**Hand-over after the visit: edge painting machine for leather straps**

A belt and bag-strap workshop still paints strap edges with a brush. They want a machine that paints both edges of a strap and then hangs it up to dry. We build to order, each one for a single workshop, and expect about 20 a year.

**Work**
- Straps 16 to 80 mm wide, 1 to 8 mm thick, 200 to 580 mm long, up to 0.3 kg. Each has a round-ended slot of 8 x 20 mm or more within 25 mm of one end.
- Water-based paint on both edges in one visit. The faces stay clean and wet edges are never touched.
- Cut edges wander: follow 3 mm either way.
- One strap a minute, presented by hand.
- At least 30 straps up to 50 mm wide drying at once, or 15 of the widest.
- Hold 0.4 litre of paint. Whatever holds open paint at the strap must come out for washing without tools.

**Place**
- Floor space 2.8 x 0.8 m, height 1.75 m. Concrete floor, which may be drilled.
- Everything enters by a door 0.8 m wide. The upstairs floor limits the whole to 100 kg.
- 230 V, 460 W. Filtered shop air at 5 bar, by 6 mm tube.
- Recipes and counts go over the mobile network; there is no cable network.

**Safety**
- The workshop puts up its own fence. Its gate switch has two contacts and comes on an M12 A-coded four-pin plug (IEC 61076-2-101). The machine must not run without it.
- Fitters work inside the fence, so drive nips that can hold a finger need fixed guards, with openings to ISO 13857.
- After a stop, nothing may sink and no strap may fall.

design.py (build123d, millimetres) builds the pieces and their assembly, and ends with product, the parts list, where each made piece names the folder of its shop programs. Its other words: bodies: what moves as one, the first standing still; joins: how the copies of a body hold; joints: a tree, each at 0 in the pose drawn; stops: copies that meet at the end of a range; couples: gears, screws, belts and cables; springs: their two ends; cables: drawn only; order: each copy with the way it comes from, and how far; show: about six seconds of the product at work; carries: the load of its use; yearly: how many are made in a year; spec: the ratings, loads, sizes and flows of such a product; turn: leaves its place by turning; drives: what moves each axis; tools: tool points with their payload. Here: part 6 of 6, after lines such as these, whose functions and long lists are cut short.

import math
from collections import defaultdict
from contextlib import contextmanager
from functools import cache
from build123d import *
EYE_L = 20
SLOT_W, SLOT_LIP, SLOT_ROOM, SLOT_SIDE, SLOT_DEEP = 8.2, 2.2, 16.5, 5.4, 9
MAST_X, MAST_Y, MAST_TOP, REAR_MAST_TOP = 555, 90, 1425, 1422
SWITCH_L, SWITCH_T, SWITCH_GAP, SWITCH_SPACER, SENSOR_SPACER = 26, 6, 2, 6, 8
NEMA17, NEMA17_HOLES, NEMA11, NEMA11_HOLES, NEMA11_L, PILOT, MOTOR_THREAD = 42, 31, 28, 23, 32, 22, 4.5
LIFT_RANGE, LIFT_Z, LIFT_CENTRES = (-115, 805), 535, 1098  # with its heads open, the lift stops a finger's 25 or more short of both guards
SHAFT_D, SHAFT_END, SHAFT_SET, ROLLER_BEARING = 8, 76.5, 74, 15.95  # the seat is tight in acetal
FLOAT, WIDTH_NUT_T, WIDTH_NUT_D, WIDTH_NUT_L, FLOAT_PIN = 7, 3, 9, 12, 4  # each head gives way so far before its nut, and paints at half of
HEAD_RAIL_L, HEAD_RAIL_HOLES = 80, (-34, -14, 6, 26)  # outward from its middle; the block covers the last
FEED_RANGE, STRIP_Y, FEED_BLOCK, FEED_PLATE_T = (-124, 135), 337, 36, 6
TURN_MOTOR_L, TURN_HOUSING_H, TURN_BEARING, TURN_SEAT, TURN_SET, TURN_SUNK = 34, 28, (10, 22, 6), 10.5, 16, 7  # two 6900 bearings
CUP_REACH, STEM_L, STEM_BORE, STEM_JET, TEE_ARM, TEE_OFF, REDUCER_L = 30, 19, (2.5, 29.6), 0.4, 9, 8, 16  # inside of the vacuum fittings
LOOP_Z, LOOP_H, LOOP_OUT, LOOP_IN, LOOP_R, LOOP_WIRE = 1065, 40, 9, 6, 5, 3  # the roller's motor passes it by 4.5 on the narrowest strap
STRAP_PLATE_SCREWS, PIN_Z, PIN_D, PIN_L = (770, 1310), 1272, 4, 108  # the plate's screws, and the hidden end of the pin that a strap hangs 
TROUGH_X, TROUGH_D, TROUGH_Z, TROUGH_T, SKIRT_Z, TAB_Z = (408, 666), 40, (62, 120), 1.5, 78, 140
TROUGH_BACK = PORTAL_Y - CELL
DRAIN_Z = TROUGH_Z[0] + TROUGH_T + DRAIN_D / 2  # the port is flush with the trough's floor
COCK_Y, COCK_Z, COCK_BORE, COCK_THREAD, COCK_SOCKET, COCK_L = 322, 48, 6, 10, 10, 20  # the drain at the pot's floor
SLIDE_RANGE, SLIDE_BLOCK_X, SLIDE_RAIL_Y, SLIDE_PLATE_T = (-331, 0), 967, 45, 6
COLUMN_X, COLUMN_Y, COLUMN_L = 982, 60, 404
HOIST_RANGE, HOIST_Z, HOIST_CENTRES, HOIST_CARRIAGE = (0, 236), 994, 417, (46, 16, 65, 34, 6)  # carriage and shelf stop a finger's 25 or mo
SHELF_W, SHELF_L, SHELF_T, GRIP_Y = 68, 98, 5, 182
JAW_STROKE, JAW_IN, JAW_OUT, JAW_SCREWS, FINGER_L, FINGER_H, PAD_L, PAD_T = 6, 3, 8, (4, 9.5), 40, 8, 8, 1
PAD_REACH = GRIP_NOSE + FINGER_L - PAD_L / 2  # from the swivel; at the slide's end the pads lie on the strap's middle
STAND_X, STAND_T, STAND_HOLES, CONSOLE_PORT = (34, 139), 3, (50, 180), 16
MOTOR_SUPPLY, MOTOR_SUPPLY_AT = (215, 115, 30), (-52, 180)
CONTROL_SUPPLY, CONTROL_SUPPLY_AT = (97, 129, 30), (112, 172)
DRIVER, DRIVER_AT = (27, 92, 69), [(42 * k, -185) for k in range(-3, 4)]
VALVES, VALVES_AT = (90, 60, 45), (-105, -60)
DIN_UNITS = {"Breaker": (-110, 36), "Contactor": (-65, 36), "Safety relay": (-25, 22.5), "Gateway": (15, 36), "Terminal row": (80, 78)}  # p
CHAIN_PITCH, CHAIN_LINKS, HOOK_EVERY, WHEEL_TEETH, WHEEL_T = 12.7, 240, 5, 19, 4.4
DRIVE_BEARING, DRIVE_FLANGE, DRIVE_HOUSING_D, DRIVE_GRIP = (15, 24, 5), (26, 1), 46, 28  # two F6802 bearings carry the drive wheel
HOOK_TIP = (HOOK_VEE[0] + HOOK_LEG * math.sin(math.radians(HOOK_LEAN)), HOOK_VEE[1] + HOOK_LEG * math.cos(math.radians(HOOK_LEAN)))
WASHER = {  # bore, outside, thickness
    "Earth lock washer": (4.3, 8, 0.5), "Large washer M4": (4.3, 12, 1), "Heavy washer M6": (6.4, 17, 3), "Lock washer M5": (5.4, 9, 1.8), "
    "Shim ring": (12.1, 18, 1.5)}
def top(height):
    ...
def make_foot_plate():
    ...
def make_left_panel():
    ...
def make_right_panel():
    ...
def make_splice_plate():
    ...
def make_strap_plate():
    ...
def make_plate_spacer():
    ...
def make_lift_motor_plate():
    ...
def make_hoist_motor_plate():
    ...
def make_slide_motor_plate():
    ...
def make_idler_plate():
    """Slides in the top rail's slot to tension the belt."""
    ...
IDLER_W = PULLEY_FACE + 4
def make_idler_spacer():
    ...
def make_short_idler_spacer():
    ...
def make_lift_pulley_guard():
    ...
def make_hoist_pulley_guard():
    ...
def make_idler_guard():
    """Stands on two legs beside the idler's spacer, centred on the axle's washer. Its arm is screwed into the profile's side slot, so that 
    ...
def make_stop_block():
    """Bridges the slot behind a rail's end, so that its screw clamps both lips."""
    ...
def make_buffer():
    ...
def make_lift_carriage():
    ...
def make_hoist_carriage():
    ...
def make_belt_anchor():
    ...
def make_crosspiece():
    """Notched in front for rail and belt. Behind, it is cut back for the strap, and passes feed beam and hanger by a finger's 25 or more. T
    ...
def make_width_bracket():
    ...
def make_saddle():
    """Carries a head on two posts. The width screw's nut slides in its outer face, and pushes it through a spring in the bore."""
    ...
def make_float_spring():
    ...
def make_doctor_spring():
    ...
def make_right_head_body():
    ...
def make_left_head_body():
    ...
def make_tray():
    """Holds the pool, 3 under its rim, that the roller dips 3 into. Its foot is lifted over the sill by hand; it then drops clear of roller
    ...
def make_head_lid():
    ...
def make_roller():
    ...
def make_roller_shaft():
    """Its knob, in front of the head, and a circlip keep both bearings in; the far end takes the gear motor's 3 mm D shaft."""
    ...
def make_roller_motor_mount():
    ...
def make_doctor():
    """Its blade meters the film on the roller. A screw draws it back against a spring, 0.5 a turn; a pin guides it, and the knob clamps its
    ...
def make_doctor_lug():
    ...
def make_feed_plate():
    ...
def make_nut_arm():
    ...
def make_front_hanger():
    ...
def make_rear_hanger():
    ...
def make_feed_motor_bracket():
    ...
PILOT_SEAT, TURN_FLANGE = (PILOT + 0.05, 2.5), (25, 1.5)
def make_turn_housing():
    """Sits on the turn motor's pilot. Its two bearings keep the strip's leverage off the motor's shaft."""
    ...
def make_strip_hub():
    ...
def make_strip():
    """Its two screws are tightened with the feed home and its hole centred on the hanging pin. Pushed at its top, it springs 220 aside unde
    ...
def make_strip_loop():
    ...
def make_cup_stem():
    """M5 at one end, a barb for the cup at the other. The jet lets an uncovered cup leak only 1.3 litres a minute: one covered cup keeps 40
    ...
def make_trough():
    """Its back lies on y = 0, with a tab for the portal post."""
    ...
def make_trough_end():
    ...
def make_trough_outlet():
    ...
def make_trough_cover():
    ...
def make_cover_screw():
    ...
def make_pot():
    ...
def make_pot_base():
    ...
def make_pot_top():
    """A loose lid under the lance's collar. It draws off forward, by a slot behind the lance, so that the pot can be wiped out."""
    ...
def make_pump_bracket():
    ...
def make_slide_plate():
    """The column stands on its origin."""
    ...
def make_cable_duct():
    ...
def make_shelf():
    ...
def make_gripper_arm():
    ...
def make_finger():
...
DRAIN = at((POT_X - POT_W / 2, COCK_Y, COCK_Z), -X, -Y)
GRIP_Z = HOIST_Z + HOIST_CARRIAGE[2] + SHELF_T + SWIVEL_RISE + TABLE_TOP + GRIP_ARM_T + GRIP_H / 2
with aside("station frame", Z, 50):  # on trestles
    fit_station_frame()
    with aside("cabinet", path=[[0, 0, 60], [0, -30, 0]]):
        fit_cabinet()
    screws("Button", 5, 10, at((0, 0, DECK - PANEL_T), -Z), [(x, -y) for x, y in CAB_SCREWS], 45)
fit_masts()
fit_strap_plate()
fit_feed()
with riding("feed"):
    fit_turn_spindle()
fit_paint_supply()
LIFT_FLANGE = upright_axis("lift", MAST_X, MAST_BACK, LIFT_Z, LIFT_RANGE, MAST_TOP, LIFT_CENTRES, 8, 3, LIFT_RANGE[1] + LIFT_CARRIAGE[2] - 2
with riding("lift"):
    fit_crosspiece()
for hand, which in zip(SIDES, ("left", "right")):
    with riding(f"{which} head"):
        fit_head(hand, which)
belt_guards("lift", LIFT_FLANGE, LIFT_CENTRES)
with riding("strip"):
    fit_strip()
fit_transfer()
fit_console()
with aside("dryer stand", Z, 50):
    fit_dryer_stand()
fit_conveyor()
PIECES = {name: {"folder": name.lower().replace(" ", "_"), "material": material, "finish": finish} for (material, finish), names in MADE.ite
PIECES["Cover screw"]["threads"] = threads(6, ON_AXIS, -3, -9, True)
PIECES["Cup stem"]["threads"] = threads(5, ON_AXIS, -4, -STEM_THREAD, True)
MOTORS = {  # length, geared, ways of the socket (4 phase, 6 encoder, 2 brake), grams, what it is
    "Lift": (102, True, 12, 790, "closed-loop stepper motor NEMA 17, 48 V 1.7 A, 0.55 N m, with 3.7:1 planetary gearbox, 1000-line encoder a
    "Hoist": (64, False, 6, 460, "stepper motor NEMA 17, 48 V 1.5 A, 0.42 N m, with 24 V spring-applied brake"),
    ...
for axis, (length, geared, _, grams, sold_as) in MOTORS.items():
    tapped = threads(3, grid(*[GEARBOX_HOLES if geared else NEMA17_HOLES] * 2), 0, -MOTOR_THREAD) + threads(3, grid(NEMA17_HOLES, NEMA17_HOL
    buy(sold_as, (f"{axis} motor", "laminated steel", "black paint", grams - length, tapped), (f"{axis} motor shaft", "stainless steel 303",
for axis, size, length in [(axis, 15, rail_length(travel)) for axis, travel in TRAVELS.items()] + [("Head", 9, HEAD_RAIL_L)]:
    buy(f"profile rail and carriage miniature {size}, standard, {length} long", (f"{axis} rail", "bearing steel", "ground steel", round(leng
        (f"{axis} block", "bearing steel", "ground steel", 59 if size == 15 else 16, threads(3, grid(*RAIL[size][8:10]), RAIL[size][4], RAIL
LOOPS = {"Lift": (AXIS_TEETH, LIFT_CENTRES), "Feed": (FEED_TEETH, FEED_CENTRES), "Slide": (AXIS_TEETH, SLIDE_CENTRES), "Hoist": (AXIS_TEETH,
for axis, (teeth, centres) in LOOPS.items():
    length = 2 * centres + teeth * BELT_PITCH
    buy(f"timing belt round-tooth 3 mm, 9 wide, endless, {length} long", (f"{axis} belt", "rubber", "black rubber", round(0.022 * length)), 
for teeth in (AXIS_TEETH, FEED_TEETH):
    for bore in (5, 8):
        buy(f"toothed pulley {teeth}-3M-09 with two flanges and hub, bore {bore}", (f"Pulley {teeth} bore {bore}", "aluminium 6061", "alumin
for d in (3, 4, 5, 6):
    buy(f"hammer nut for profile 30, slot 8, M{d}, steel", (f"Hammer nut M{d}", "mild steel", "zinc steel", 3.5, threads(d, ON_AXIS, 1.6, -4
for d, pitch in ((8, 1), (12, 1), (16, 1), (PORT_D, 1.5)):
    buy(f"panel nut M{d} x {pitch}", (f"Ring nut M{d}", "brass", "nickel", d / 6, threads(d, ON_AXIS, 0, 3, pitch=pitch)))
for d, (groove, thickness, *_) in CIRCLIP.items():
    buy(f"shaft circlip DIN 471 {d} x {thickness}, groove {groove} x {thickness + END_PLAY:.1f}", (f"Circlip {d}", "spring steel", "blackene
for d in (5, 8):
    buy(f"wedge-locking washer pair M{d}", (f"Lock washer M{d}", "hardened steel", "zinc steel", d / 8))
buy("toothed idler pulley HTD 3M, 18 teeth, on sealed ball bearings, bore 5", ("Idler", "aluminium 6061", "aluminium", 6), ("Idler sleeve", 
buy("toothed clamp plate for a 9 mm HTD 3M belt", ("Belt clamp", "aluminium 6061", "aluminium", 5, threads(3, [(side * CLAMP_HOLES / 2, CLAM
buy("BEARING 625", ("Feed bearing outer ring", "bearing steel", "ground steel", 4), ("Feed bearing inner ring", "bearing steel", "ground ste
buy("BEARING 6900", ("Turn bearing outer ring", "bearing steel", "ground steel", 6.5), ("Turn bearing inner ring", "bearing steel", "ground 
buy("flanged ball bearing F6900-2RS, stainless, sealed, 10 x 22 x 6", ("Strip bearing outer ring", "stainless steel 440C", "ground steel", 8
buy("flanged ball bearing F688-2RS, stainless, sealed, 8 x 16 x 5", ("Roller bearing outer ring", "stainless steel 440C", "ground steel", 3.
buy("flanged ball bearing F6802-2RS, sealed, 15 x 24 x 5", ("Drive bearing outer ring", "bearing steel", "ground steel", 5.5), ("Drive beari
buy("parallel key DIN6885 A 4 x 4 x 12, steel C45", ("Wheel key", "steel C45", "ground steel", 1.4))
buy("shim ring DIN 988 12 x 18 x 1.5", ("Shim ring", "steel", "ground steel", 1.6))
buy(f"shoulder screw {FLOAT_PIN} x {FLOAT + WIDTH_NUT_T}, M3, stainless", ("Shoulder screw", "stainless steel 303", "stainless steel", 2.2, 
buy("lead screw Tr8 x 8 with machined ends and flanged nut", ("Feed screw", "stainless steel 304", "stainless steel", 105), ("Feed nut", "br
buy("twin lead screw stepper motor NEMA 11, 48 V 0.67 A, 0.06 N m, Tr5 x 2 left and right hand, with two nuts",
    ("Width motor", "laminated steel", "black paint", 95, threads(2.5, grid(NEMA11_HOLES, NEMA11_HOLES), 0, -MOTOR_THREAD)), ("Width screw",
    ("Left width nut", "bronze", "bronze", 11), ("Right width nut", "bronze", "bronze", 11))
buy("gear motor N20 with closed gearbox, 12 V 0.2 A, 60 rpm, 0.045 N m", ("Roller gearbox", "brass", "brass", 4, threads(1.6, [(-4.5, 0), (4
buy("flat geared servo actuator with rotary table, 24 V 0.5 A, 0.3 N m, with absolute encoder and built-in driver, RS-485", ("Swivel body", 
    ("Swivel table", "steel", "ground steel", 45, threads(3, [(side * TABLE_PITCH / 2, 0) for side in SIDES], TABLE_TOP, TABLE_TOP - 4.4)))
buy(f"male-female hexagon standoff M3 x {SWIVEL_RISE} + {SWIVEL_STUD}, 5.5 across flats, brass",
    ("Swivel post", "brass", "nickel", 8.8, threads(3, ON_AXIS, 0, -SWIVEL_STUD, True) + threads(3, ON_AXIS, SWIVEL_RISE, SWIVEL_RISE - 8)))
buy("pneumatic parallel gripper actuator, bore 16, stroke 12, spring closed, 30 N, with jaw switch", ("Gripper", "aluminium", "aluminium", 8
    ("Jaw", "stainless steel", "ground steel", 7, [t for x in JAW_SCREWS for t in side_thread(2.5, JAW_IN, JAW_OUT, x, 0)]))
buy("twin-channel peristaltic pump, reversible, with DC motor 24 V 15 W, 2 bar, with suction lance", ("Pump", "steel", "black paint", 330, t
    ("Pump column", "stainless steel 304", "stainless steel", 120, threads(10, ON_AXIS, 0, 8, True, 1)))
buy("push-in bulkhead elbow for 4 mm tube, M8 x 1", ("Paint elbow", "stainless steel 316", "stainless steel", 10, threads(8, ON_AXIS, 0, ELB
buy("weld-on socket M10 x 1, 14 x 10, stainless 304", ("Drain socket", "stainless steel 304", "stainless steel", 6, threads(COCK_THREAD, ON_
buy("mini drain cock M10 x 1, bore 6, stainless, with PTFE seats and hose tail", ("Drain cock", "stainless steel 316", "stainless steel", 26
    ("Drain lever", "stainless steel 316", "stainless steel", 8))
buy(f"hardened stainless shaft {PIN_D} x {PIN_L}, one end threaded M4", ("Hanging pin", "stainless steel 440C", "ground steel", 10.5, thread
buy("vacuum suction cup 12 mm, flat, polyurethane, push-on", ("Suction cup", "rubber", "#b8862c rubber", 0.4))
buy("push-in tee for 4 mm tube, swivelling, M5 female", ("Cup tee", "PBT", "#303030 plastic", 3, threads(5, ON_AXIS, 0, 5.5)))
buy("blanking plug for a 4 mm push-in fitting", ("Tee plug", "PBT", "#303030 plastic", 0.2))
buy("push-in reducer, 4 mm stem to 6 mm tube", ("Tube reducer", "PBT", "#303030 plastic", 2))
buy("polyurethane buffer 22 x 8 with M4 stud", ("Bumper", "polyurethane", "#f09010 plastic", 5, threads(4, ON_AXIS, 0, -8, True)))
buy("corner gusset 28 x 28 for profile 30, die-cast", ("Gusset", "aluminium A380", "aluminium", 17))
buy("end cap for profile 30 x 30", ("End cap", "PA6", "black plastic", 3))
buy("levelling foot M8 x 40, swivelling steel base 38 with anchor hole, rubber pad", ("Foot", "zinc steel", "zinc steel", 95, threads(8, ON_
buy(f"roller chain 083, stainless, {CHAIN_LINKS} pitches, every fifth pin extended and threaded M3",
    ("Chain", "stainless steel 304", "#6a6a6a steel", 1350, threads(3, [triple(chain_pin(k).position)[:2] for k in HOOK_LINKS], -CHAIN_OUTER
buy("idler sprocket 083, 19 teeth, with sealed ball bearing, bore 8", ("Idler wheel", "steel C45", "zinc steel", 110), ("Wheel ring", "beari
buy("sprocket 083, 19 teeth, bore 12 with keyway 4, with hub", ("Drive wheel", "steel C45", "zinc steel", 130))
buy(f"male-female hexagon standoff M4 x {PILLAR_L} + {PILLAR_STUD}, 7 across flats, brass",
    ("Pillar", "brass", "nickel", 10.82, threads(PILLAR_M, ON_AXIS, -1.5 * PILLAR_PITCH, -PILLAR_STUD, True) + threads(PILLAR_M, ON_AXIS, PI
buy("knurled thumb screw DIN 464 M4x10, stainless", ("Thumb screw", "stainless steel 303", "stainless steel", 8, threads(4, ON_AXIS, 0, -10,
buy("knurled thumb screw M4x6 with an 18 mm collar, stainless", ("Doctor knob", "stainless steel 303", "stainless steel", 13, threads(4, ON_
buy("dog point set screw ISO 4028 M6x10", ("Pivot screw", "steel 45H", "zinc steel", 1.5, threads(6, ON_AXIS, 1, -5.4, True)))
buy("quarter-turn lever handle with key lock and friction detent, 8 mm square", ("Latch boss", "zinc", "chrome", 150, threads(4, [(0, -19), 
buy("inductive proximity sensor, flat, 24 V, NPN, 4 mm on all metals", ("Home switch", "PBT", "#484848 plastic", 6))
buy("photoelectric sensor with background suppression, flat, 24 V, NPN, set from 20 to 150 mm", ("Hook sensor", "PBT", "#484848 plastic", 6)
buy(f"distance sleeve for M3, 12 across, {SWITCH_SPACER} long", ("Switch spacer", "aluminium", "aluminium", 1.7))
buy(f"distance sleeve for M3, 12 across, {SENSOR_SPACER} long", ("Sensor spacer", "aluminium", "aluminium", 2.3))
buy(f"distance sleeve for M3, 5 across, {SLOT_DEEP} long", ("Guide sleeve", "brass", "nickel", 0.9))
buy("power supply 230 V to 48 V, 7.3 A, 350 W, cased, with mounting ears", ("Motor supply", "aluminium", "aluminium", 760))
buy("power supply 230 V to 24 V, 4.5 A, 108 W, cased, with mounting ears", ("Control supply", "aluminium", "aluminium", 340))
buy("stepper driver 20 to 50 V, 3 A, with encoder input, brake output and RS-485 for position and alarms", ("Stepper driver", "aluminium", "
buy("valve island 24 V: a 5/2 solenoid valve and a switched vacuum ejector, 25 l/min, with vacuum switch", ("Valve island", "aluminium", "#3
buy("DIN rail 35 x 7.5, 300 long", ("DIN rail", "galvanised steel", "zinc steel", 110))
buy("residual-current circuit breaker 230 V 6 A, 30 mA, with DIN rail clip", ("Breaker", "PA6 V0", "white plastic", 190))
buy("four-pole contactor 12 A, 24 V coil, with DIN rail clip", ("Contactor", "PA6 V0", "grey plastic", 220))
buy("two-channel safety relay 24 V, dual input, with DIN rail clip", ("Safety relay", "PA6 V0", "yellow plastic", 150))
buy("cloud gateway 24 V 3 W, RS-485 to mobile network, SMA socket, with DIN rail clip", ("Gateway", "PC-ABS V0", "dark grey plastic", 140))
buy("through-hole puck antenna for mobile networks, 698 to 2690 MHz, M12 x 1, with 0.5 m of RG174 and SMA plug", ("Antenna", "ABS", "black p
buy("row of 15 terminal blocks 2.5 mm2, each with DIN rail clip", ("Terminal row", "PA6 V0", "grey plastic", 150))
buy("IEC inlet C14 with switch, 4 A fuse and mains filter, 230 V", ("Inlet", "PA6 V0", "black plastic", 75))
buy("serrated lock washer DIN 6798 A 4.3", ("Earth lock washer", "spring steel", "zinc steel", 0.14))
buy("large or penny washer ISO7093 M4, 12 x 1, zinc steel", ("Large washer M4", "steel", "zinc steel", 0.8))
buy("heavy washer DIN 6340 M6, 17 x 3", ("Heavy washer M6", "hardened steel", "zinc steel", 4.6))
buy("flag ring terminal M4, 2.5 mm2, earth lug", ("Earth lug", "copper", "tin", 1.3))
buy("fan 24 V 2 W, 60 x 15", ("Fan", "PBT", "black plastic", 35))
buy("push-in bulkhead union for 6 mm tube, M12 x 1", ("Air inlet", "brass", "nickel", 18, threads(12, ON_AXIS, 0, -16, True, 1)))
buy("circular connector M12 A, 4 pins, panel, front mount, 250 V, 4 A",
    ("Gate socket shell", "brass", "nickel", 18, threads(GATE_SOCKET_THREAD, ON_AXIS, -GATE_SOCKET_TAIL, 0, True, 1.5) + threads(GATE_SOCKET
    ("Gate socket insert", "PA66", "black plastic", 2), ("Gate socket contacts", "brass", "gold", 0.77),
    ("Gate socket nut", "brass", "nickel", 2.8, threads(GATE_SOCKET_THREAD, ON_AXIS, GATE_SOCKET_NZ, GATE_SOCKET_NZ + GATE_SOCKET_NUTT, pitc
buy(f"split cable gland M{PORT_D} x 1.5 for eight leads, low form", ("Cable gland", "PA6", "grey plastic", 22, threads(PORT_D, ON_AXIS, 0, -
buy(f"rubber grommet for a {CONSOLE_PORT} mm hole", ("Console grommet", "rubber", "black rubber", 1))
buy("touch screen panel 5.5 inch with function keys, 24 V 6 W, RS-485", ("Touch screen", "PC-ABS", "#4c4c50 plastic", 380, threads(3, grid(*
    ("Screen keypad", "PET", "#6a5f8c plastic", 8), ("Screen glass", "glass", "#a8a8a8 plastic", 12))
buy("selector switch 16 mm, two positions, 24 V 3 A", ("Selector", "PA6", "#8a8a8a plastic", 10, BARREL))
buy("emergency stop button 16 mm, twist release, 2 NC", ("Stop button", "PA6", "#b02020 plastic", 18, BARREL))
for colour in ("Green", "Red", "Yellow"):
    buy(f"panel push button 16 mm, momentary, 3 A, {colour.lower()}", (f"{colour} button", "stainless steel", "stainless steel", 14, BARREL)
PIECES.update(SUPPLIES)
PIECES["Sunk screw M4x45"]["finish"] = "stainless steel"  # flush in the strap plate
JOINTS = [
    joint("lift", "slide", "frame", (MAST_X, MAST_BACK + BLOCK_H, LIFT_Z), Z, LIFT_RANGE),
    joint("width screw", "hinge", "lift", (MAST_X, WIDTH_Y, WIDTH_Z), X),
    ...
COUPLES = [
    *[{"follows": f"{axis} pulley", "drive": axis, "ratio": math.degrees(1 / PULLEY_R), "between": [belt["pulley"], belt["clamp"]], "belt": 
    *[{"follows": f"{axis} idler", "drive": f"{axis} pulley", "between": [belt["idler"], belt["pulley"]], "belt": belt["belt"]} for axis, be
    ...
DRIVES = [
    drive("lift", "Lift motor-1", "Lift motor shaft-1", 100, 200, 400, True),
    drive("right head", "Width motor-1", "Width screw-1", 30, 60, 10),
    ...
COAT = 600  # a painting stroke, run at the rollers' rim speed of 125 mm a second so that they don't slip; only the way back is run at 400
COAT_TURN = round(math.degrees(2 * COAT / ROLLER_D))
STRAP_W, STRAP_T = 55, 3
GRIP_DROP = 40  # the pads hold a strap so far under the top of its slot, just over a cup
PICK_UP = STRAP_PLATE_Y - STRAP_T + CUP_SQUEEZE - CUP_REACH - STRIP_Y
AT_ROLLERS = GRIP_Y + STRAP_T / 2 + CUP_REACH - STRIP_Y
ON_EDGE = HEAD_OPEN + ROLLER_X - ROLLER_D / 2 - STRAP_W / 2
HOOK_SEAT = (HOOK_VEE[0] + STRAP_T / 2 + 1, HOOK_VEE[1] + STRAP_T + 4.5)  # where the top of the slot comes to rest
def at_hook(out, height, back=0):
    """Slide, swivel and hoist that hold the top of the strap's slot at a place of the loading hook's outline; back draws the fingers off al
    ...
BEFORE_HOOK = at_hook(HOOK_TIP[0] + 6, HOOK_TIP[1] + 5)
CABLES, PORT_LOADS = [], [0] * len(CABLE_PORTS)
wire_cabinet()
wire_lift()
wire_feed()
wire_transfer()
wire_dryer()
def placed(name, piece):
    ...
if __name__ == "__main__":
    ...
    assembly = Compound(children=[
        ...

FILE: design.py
        *placed("Splice plate", make_splice_plate()),  # Splice plate
        *placed("Strap plate", make_strap_plate()),  # Strap plate
        *placed("Plate spacer", make_plate_spacer()),  # Plate spacer
        *placed("Slide motor plate", make_slide_motor_plate()),  # Slide motor plate
        *placed("Idler plate", make_idler_plate()),  # Idler plate
        *placed("Idler spacer", make_idler_spacer()),  # Idler spacer
        *placed("Short idler spacer", make_short_idler_spacer()),  # Short idler spacer
        *placed("Lift carriage", make_lift_carriage()),  # Lift carriage
        *placed("Hoist carriage", make_hoist_carriage()),  # Hoist carriage
        *placed("Belt anchor", make_belt_anchor()),  # Belt anchor
        *placed("Stop block", make_stop_block()),  # Stop block
        *placed("Buffer", make_buffer()),  # Buffer
        *placed("Crosspiece", make_crosspiece()),  # Crosspiece
        *placed("Width bracket", make_width_bracket()),  # Width bracket
        *placed("Saddle", make_saddle()),  # Saddle
        *placed("Roller motor mount", make_roller_motor_mount()),  # Roller motor mount
        *placed("Front hanger", make_front_hanger()),  # Front hanger
        *placed("Rear hanger", make_rear_hanger()),  # Rear hanger
        *placed("Slide plate", make_slide_plate()),  # Slide plate
        *placed("Shelf", make_shelf()),  # Shelf
        *placed("Gripper arm", make_gripper_arm()),  # Gripper arm
        *placed("Finger", make_finger()),  # Finger
        *placed("Idler arm", make_idler_arm()),  # Idler arm
        *placed("Drive arm", make_drive_arm()),  # Drive arm
        *placed("Tie bar", make_tie_bar()),  # Tie bar
        *placed("Wheel spacer", make_wheel_spacer()),  # Wheel spacer
        *placed("Lift motor plate", make_lift_motor_plate()),  # Lift motor plate
        *placed("Hoist motor plate", make_hoist_motor_plate()),  # Hoist motor plate
        *placed("Feed plate", make_feed_plate()),  # Feed plate
        *placed("Nut arm", make_nut_arm()),  # Nut arm
        *placed("Turn housing", make_turn_housing()),  # Turn housing
        *placed("Strip", make_strip()),  # Strip
        *placed("Strip hub", make_strip_hub()),  # Strip hub
        *placed("Foot plate", make_foot_plate()),  # Foot plate
        *placed("Left panel", make_left_panel()),  # Left panel
        *placed("Right panel", make_right_panel()),  # Right panel
        *placed("Doctor lug", make_doctor_lug()),  # Doctor lug
        *placed("Pump bracket", make_pump_bracket()),  # Pump bracket
        *placed("Chassis", make_chassis()),  # Chassis
        *placed("Doctor", make_doctor()),  # Doctor
        *placed("Strip loop", make_strip_loop()),  # Strip loop
        *placed("Feed motor bracket", make_feed_motor_bracket()),  # Feed motor bracket
        *placed("Trough", make_trough()),  # Trough
        *placed("Trough end", make_trough_end()),  # Trough end
        *placed("Trough outlet", make_trough_outlet()),  # Trough outlet
        *placed("Trough cover", make_trough_cover()),  # Trough cover
        *placed("Pot", make_pot()),  # Pot
        *placed("Pot base", make_pot_base()),  # Pot base
        *placed("Pot top", make_pot_top()),  # Pot top
        *placed("Latch cam", make_latch_cam()),  # Latch cam
        *placed("Hook", make_hook()),  # Hook
        *placed("Roller", make_roller()),  # Roller
        *placed("Roller shaft", make_roller_shaft()),  # Roller shaft
        *placed("Cover screw", make_cover_screw()),  # Cover screw
        *placed("Drive shaft", make_drive_shaft()),  # Drive shaft
        *placed("Drive housing", make_drive_housing()),  # Drive housing
        *placed("Cable duct", make_cable_duct()),  # Cable duct
        *placed("Float spring", make_float_spring()),  # Float spring
        *placed("Doctor spring", make_doctor_spring()),  # Doctor spring
        *placed("Cup stem", make_cup_stem()),  # Cup stem
        *placed("Left head body", make_left_head_body()),  # Left head body
        *placed("Right head body", make_right_head_body()),  # Right head body
        *placed("Head lid", make_head_lid()),  # Head lid
        *placed("Tray", make_tray()),  # Tray
        *placed("Cabinet shell", make_cabinet_shell()),  # Cabinet shell
        *placed("Cabinet floor", make_cabinet_floor()),  # Cabinet floor
        *placed("Cabinet top", make_cabinet_top()),  # Cabinet top
        *placed("Latch keeper", make_latch_keeper()),  # Latch keeper
        *placed("Console", make_console()),  # Console
        *placed("Button plate", make_button_plate()),  # Button plate
        *placed("Console back", make_console_back()),  # Console back
        *placed("Console stand", make_console_stand()),  # Console stand
        *placed("Door", make_door()),  # Door
        *placed("Wear strip", make_wear_strip()),  # Wear strip
        *placed("Finger pad", make_finger_pad()),  # Finger pad
        *placed("Controller board", make_controller_board()),  # Controller board
        *placed("Lift pulley guard", make_lift_pulley_guard()),  # Lift pulley guard
        *placed("Hoist pulley guard", make_hoist_pulley_guard()),  # Hoist pulley guard
        *placed("Idler guard", make_idler_guard()),  # Idler guard
        *placed("Chain guard", make_chain_guard()),  # Chain guard
        *placed("Near chain cover", make_near_chain_cover()),  # Near chain cover
        *placed("Far chain cover", make_far_chain_cover()),  # Far chain cover
        *placed("Lift motor", make_motor(*MOTORS["Lift"][:3])),  # Lift motor
        *placed("Lift motor shaft", make_motor_shaft(*MOTORS["Lift"][:2])),  # Lift motor shaft
        *placed("Hoist motor", make_motor(*MOTORS["Hoist"][:3])),  # Hoist motor
        *placed("Hoist motor shaft", make_motor_shaft(*MOTORS["Hoist"][:2])),  # Hoist motor shaft
        *placed("Slide motor", make_motor(*MOTORS["Slide"][:3])),  # Slide motor
        *placed("Slide motor shaft", make_motor_shaft(*MOTORS["Slide"][:2])),  # Slide motor shaft
        *placed("Turn motor", make_motor(*MOTORS["Turn"][:3])),  # Turn motor
        *placed("Turn motor shaft", make_motor_shaft(*MOTORS["Turn"][:2])),  # Turn motor shaft
        *placed("Feed motor", make_motor(*MOTORS["Feed"][:3])),  # Feed motor
        *placed("Feed motor shaft", make_motor_shaft(*MOTORS["Feed"][:2])),  # Feed motor shaft
        *placed("Chain motor", make_chain_motor()),  # Chain motor
        *placed("Chain motor shaft", make_motor_shaft(*MOTORS["Chain"][:2], keyed=True)),  # Chain motor shaft
        *placed("Lift rail", make_rail(15, rail_length(LIFT_RANGE))),  # Lift rail
        *placed("Lift block", make_rail_block(15)),  # Lift block
        *placed("Feed rail", make_rail(15, rail_length(FEED_RANGE))),  # Feed rail
        *placed("Feed block", make_rail_block(15)),  # Feed block
        *placed("Slide rail", make_rail(15, rail_length(SLIDE_RANGE))),  # Slide rail
        *placed("Slide block", make_rail_block(15)),  # Slide block
        *placed("Hoist rail", make_rail(15, rail_length(HOIST_RANGE))),  # Hoist rail
        *placed("Hoist block", make_rail_block(15)),  # Hoist block
        *placed("Head rail", make_rail(9, HEAD_RAIL_L)),  # Head rail
        *placed("Head block", make_rail_block(9)),  # Head block
        *placed("Lift belt", make_belt(*LOOPS["Lift"])),  # Lift belt
        *placed("Feed belt", make_belt(*LOOPS["Feed"])),  # Feed belt
        *placed("Slide belt", make_belt(*LOOPS["Slide"])),  # Slide belt
        *placed("Hoist belt", make_belt(*LOOPS["Hoist"])),  # Hoist belt
        *placed("Pulley 18 bore 5", make_pulley(18, 5)),  # Pulley 18 bore 5
        *placed("Pulley 18 bore 8", make_pulley(18, 8)),  # Pulley 18 bore 8
        *placed("Pulley 24 bore 5", make_pulley(24, 5)),  # Pulley 24 bore 5
        *placed("Pulley 24 bore 8", make_pulley(24, 8)),  # Pulley 24 bore 8
        *placed("Hammer nut M3", make_hammer_nut(3)),  # Hammer nut M3
        *placed("Hammer nut M4", make_hammer_nut(4)),  # Hammer nut M4
        *placed("Hammer nut M5", make_hammer_nut(5)),  # Hammer nut M5
        *placed("Hammer nut M6", make_hammer_nut(6)),  # Hammer nut M6
        *placed("Ring nut M8", make_ring_nut(8)),  # Ring nut M8
        *placed("Ring nut M12", make_ring_nut(12)),  # Ring nut M12
        *placed("Ring nut M16", make_ring_nut(16)),  # Ring nut M16
        *placed("Ring nut M32", make_ring_nut(32)),  # Ring nut M32
        *placed("Circlip 8", make_circlip(8)),  # Circlip 8
        *placed("Circlip 10", make_circlip(10)),  # Circlip 10
        *placed("Circlip 12", make_circlip(12)),  # Circlip 12
        *placed("Shim ring", make_washer(*WASHER["Shim ring"])),  # Shim ring
        *placed("Lock washer M5", make_washer(*WASHER["Lock washer M5"])),  # Lock washer M5
        *placed("Lock washer M8", make_washer(*WASHER["Lock washer M8"])),  # Lock washer M8
        *placed("Idler", make_idler()),  # Idler
        *placed("Idler sleeve", make_inner_ring(5, 14, IDLER_W)),  # Idler sleeve
        *placed("Belt clamp", make_belt_clamp()),  # Belt clamp
        *placed("Feed bearing outer ring", make_outer_ring(5, 16, 5)),  # Feed bearing outer ring
        *placed("Feed bearing inner ring", make_inner_ring(5, 16, 5)),  # Feed bearing inner ring
        *placed("Turn bearing outer ring", make_outer_ring(*TURN_BEARING)),  # Turn bearing outer ring
        *placed("Turn bearing inner ring", make_inner_ring(*TURN_BEARING)),  # Turn bearing inner ring
        *placed("Strip bearing outer ring", make_outer_ring(*TURN_BEARING, TURN_FLANGE[0])),  # Strip bearing outer ring
        *placed("Strip bearing inner ring", make_inner_ring(*TURN_BEARING)),  # Strip bearing inner ring
        *placed("Roller bearing outer ring", make_outer_ring(SHAFT_D, 16, 5, 18)),  # Roller bearing outer ring
        *placed("Roller bearing inner ring", make_inner_ring(SHAFT_D, 16, 5)),  # Roller bearing inner ring
        *placed("Drive bearing outer ring", make_outer_ring(*DRIVE_BEARING, DRIVE_FLANGE[0])),  # Drive bearing outer ring
        *placed("Drive bearing inner ring", make_inner_ring(*DRIVE_BEARING)),  # Drive bearing inner ring
        *placed("Feed screw", make_feed_screw()),  # Feed screw
        *placed("Feed nut", make_feed_nut()),  # Feed nut
        *placed("Width motor", make_motor(NEMA11_L, False, 4, NEMA11, NEMA11_HOLES, 2.5)),  # Width motor
        *placed("Width screw", make_width_screw()),  # Width screw
        *placed("Left width nut", make_width_nut()),  # Left width nut
        *placed("Right width nut", make_width_nut()),  # Right width nut
        *placed("Roller gearbox", make_roller_gearbox()),  # Roller gearbox
        *placed("Roller motor", make_roller_motor()),  # Roller motor
        *placed("Roller motor shaft", make_roller_motor_shaft()),  # Roller motor shaft
        *placed("Swivel body", make_swivel_body()),  # Swivel body
        *placed("Swivel table", make_swivel_table()),  # Swivel table
        *placed("Swivel post", make_swivel_post()),  # Swivel post
        *placed("Gripper", make_gripper()),  # Gripper
        *placed("Jaw", make_jaw()),  # Jaw
        *placed("Pump", make_pump()),  # Pump
        *placed("Pump column", make_pump_column()),  # Pump column
        *placed("Paint elbow", make_paint_elbow()),  # Paint elbow
        *placed("Hanging pin", make_hanging_pin()),  # Hanging pin
        *placed("Suction cup", make_suction_cup()),  # Suction cup
        *placed("Cup tee", make_cup_tee()),  # Cup tee
        *placed("Tee plug", make_tee_plug()),  # Tee plug
        *placed("Tube reducer", make_tube_reducer()),  # Tube reducer
        *placed("Drain socket", make_drain_socket()),  # Drain socket
        *placed("Drain cock", make_drain_cock()),  # Drain cock
        *placed("Drain lever", make_drain_lever()),  # Drain lever
        *placed("Shoulder screw", make_shoulder_screw()),  # Shoulder screw
        *placed("Wheel key", make_wheel_key()),  # Wheel key
        *placed("Bumper", make_bumper()),  # Bumper
        *placed("Gusset", make_gusset()),  # Gusset
        *placed("End cap", make_end_cap()),  # End cap
        *placed("Foot", make_foot()),  # Foot
        *placed("Foot pad", make_foot_pad()),  # Foot pad
        *placed("Chain", make_chain()),  # Chain
        *placed("Idler wheel", make_idler_wheel()),  # Idler wheel
        *placed("Wheel ring", make_inner_ring(8, 26, WHEEL_RING)),  # Wheel ring
        *placed("Drive wheel", make_drive_wheel()),  # Drive wheel
        *placed("Pillar", make_pillar_standoff()),  # Pillar
        *placed("Thumb screw", make_thumb_screw()),  # Thumb screw
        *placed("Doctor knob", make_thumb_screw(6, 18)),  # Doctor knob
        *placed("Pivot screw", make_pivot_screw()),  # Pivot screw
        *placed("Latch boss", make_latch_boss()),  # Latch boss
        *placed("Latch handle", make_latch_handle()),  # Latch handle
        *placed("Home switch", make_home_switch()),  # Home switch
        *placed("Hook sensor", make_home_switch()),  # Hook sensor
        *placed("Switch spacer", make_distance_sleeve(SWITCH_SPACER)),  # Switch spacer
        *placed("Sensor spacer", make_distance_sleeve(SENSOR_SPACER)),  # Sensor spacer
        *placed("Guide sleeve", make_distance_sleeve(SLOT_DEEP, 5)),  # Guide sleeve
        *placed("Motor supply", make_module(MOTOR_SUPPLY)),  # Motor supply
        *placed("Control supply", make_module(CONTROL_SUPPLY)),  # Control supply
        *placed("Stepper driver", make_module(DRIVER)),  # Stepper driver
        *placed("Valve island", make_module(VALVES)),  # Valve island
        *placed("DIN rail", make_din_rail()),  # DIN rail
        *placed("Breaker", make_din_unit(DIN_UNITS["Breaker"][1])),  # Breaker
        *placed("Contactor", make_din_unit(DIN_UNITS["Contactor"][1])),  # Contactor
        *placed("Safety relay", make_din_unit(DIN_UNITS["Safety relay"][1])),  # Safety relay
        *placed("Gateway", make_din_unit(DIN_UNITS["Gateway"][1])),  # Gateway
        *placed("Terminal row", make_din_unit(DIN_UNITS["Terminal row"][1])),  # Terminal row
        *placed("Inlet", make_inlet()),  # Inlet
        *placed("Earth lock washer", make_washer(*WASHER["Earth lock washer"])),  # Earth lock washer
        *placed("Large washer M4", make_washer(*WASHER["Large washer M4"])),  # Large washer M4
        *placed("Heavy washer M6", make_washer(*WASHER["Heavy washer M6"])),  # Heavy washer M6
        *placed("Earth lug", make_earth_lug()),  # Earth lug
        *placed("Fan", make_fan()),  # Fan
        *placed("Air inlet", make_air_inlet()),  # Air inlet
        *placed("Antenna", make_antenna()),  # Antenna
        *placed("Gate socket shell", make_gate_socket_shell()),  # Gate socket shell
        *placed("Gate socket insert", make_gate_socket_insert()),  # Gate socket insert
        *placed("Gate socket contacts", make_gate_socket_contacts()),  # Gate socket contacts
        *placed("Gate socket nut", make_gate_socket_nut()),  # Gate socket nut
        *placed("Cable gland", make_cable_gland()),  # Cable gland
        *placed("Console grommet", make_grommet(CONSOLE_PORT)),  # Console grommet
        *placed("Touch screen", make_touch_screen()),  # Touch screen
        *placed("Screen keypad", make_screen_keypad()),  # Screen keypad
        *placed("Screen glass", make_screen_glass()),  # Screen glass
        *placed("Selector", make_selector()),  # Selector
        *placed("Stop button", make_stop_button()),  # Stop button
        *placed("Green button", make_push_button()),  # Green button

        *placed("Green cap", make_button_cap()),  # Green cap
        *placed("Red button", make_push_button()),  # Red button
        *placed("Red cap", make_button_cap()),  # Red cap
        *placed("Yellow button", make_push_button()),  # Yellow button
        *placed("Yellow cap", make_button_cap()),  # Yellow cap
        *placed("Button screw M8x20", make_button_screw(8, 20)),  # Button screw M8x20
        *placed("Button screw M5x10", make_button_screw(5, 10)),  # Button screw M5x10
        *placed("Sunk screw M6x20", make_sunk_screw(6, 20)),  # Sunk screw M6x20
        *placed("Clinch nut M5", make_clinch_nut(5)),  # Clinch nut M5
        *placed("Clinch nut M6", make_clinch_nut(6)),  # Clinch nut M6
        *placed("Standoff M5x10", make_standoff(5, 10)),  # Standoff M5x10
        *placed("Standoff M3x12", make_standoff(3, 12)),  # Standoff M3x12
        *placed("Button screw M3x6", make_button_screw(3, 6)),  # Button screw M3x6
        *placed("Button screw M4x6", make_button_screw(4, 6)),  # Button screw M4x6
        *placed("Button screw M3x8", make_button_screw(3, 8)),  # Button screw M3x8
        *placed("Nut M3", make_nut(3)),  # Nut M3
        *placed("Earth stud", make_button_screw(4, 10)),  # Earth stud
        *placed("Nut M4", make_nut(4)),  # Nut M4
        *placed("Button screw M4x20", make_button_screw(4, 20)),  # Button screw M4x20
        *placed("Button screw M4x8", make_button_screw(4, 8)),  # Button screw M4x8
        *placed("Button screw M6x10", make_button_screw(6, 10)),  # Button screw M6x10
        *placed("Button screw M6x40", make_button_screw(6, 40)),  # Button screw M6x40
        *placed("Button screw M6x12", make_button_screw(6, 12)),  # Button screw M6x12
        *placed("Sunk screw M4x45", make_sunk_screw(4, 45)),  # Sunk screw M4x45
        *placed("Cap screw M3x12", make_cap_screw(3, 12)),  # Cap screw M3x12
        *placed("Cap screw M3x20", make_cap_screw(3, 20)),  # Cap screw M3x20
        *placed("Set screw M3x4", make_set_screw(3, 4)),  # Set screw M3x4
        *placed("Cap screw M5x25", make_cap_screw(5, 25)),  # Cap screw M5x25
        *placed("Sunk screw M3x10", make_sunk_screw(3, 10)),  # Sunk screw M3x10
        *placed("Cap screw M3x10", make_cap_screw(3, 10)),  # Cap screw M3x10
        *placed("Cap screw M4x12", make_cap_screw(4, 12)),  # Cap screw M4x12
        *placed("Cap screw M3x25", make_cap_screw(3, 25)),  # Cap screw M3x25
        *placed("Set screw M2.5x3", make_set_screw(2.5, 3)),  # Set screw M2.5x3
        *placed("Cap screw M4x20", make_cap_screw(4, 20)),  # Cap screw M4x20
        *placed("Cap screw M3x8", make_cap_screw(3, 8)),  # Cap screw M3x8
        *placed("Cap screw M5x12", make_cap_screw(5, 12)),  # Cap screw M5x12
        *placed("Cap screw M5x40", make_cap_screw(5, 40)),  # Cap screw M5x40
        *placed("Sunk screw M4x12", make_sunk_screw(4, 12)),  # Sunk screw M4x12
        *placed("Dowel 3x14", make_dowel(3, 14)),  # Dowel 3x14
        *placed("Cap screw M2.5x8", make_cap_screw(2.5, 8)),  # Cap screw M2.5x8
        *placed("Dowel 8x45", make_dowel(8, 45)),  # Dowel 8x45
        *placed("Dowel 8x24", make_dowel(8, 24)),  # Dowel 8x24
        *placed("Dowel 3x6", make_dowel(3, 6)),  # Dowel 3x6
        *placed("Cap screw M1.6x4", make_cap_screw(1.6, 4)),  # Cap screw M1.6x4
        *placed("Cap screw M3x16", make_cap_screw(3, 16)),  # Cap screw M3x16
        *placed("Button screw M3x10", make_button_screw(3, 10)),  # Button screw M3x10
        *placed("Button screw M4x12", make_button_screw(4, 12)),  # Button screw M4x12
        *placed("Button screw M5x16", make_button_screw(5, 16)),  # Button screw M5x16
        *placed("Cap screw M5x30", make_cap_screw(5, 30)),  # Cap screw M5x30
        *placed("Sunk screw M3x8", make_sunk_screw(3, 8)),  # Sunk screw M3x8
        *placed("Clinch nut M3", make_clinch_nut(3)),  # Clinch nut M3
        *placed("Sunk screw M8x30", make_sunk_screw(8, 30)),  # Sunk screw M8x30
        *placed("Nut M8", make_nut(8)),  # Nut M8
        *placed("Sunk screw M3x25", make_sunk_screw(3, 25)),  # Sunk screw M3x25
        *placed("Cap screw M8x55", make_cap_screw(8, 55)),  # Cap screw M8x55
        *placed("Button screw M6x16", make_button_screw(6, 16)),  # Button screw M6x16
        *placed("Cap screw M3x40", make_cap_screw(3, 40)),  # Cap screw M3x40
        *placed("Cap screw M3x45", make_cap_screw(3, 45)),  # Cap screw M3x45
        *placed("Button screw M3x30", make_button_screw(3, 30)),  # Button screw M3x30
        *placed("Button screw M4x10", make_button_screw(4, 10)),  # Button screw M4x10
        *placed("Lock nut M3", make_lock_nut(3)),  # Lock nut M3
    ])

product = {
    "name": "Two-sided leather edge painting machine",
    "yearly": 20,
    "pieces": PIECES,
    "bodies": dict(BODIES),
    "joins": JOINS,
    "joints": JOINTS,
    "stops": STOPS,
    "springs": SPRINGS,
    "couples": COUPLES,
    "drives": DRIVES,
    "tools": [
        {"on": "Gripper-1", "at": [COLUMN_X - PAD_REACH, GRIP_Y, GRIP_Z], "payload_kg": 0.3},
        {"on": "Strip-1", "at": [MAST_X, STRIP_Y + CUP_REACH, LOOP_Z], "payload_kg": 0.3},
    ],
    # Rails
    #   230 V, 2 A: fused inlet > breaker > both supplies. Earth: inlet > cabinet stud > door stud and terminal row > both supplies, the mounting plate and a lug on each frame.
    #   48 V, 7.3 A: motor supply > the contactor's first pole > terminal row > seven stepper drivers (3 A each; all together draw under 5 A).
    #   24 V, 4.5 A: control supply > terminal row > safety relay, gateway, brakes, fan and controller board (2.8 A in all); through the board's 3 A fuse > screen, valves and sensors.
    #   24 V for drives, 1.4 A: board (CONTACTOR_PLUG) > the contactor's second pole > board > pump, swivel and the rollers' converter.
    #   12 V and 5 V, 1 A each: converters on the controller board, for the rollers and the logic.
    #   Filtered air, 5 bar: bulkhead union > valve island.
    # Steppers: one driver each, stepped from its socket in STEP_PLUGS. Phases and brakes have cores of 0.25 mm2 (4 A), encoders of 0.14
    #   lift 1.7 A, with its encoder and brake on the same driver and lead, 12 cores: up the front mast.   width 0.67 A: by the lift's hanging loop; it homes against its outer stop pins.
    #   feed 1.5 A: under the frame.   turn 1.2 A, with its encoder, 10 cores: up the rear mast and by the feed's loop.   slide 2.1 A: up the corner post.
    #   hoist 1.5 A, with its brake, 6 cores: by the slide's rolling loop.   chain 1.7 A: over the floor and up the dryer's post.
    # RS-485 (BUS_PLUGS, a socket each): screen and swivel, both with their 24 V in the same lead; gateway; the seven drivers in a row.
    #   Over it the board reads each driver's alarm, and the absolute angles of turn and swivel, which so need no home switch.
    # Board outputs (OUTPUT_PLUGS): the rollers, 0.2 A each, by the lift's loop; the pump, 0.63 A, both ways from an H-bridge; two valves, with a 4 mm tube to the gripper and a 6 mm one to the cups.
    # Paint, half a litre at most: trough > pot > pump > a hose to each tray. For each strap the pump doses 2 ml, under half of a tray's freeboard, then runs back and draws off
    #   all that stands above the elbows' mouths. For washing, trough and pot run empty through the cock, water is pumped round, and trays, lid and cover come off by hand.
    # Board inputs (SENSOR_PLUGS): home switches of lift, feed, slide and hoist, the sensors for hooks and for dry straps, the jaw and vacuum switches and the safety relay's state, each by a three-core lead.
    # The board's sockets differ in series or pin count wherever their pin-outs differ, so that no lead fits where it would do harm.
    # Console: screen, buttons (BUTTON_PLUG), stop button and the yellow reset button, each by its own lead through the cabinet's top.
    # Antenna: its own coaxial lead to the gateway's SMA socket.
    # Gate socket: a four-core lead to the safety relay's second input, pins 1 and 2 for one channel, 3 and 4 for the other. An empty socket counts as an open gate.
    # The stop button, or the gate, opens both channels of its input of the safety relay; that drops the contactor, so drivers, swivel, rollers and pump lose their supply and both brakes close.
    # The valves stay as they are, so that no strap falls. The relay closes again only on the yellow button, whose two-core lead goes to its monitored reset input and not to the board.
    "cables": CABLES,
    "order": ORDER,
    "show": [
        {"move": {"feed": PICK_UP}, "seconds": 0.5},
        {"move": {"feed": 0}, "seconds": 0.4},
        {"move": {"turn": 180}, "seconds": 0.4},
        {"move": {"feed": AT_ROLLERS, "lift": 50}, "seconds": 0.4},
        {"move": {"right head": ON_EDGE}, "seconds": 0.3},
        {"move": {"right head": ON_EDGE + FLOAT / 2, "left float": FLOAT / 2, "right float": FLOAT / 2}, "seconds": 0.1},
        {"move": {"lift": 50 + COAT, "left roller": COAT_TURN, "right roller": COAT_TURN}, "seconds": 1.6},
        {"move": {"right head": 0, "left float": 0, "right float": 0}, "seconds": 0.3},
        {"move": {"lift": 0, "hoist": PIN_Z + PIN_D / 2 - GRIP_DROP - GRIP_Z, "front jaw": JAW_STROKE, "rear jaw": JAW_STROKE}, "seconds": 0.6},
        {"move": {"slide": SLIDE_RANGE[0]}, "seconds": 0.6},
        {"move": {"front jaw": STRAP_T / 2 - 0.2, "rear jaw": STRAP_T / 2 - 0.2}, "seconds": 0.2},
        {"move": {"feed": 0}, "seconds": 0.3},
        {"move": {**BEFORE_HOOK, "swivel": 0, "turn": 0}, "seconds": 0.6},
        {"move": BEFORE_HOOK, "seconds": 0.5},
        {"move": at_hook(HOOK_TIP[0] - 5, HOOK_TIP[1] - 5 + EYE_L / 2), "seconds": 0.2},  # the tip comes through the slot
        {"move": at_hook(HOOK_SEAT[0], HOOK_SEAT[1] + 4), "seconds": 0.2},  # down along the free leg
        {"move": at_hook(*HOOK_SEAT), "seconds": 0.1},
        {"move": {"front jaw": JAW_STROKE, "rear jaw": JAW_STROKE}, "seconds": 0.2},
        {"move": at_hook(*HOOK_SEAT, STRAP_W / 2 + 2 * PAD_L), "seconds": 0.2},
        {"move": {"hoist": 0, "swivel": 0}, "seconds": 0.5},
        {"move": {"chain": -360 * HOOK_EVERY / WHEEL_TEETH, "slide": 0}, "seconds": 0.5},  # along the rear run
    ],
    "carries": [{"on": [f"Hook-{k + 1}" for k in range(len(HOOK_LINKS))], "newtons": 3 * len(HOOK_LINKS)}],
    "spec": {
        "grams": 84000,
        "volts": 230,
        "watts": 460,
        "flows": [
            {"of": "water-based paint", "bar": 0, "bore": 8, "in": [TROUGH_X[1] - 20, TROUGH_BACK - TROUGH_D / 2, DRAIN_Z], "out": [TROUGH_X[1] + 12, TROUGH_BACK - TROUGH_D / 2, DRAIN_Z]},
            {"of": "water-based paint", "bar": 0, "bore": 5, "in": triple((DRAIN * top(1)).position), "out": triple((DRAIN * top(COCK_SOCKET + COCK_L + 8)).position),
             "open": {"drain": 90}, "shut": {"drain": 0}},
        ],
    },
}
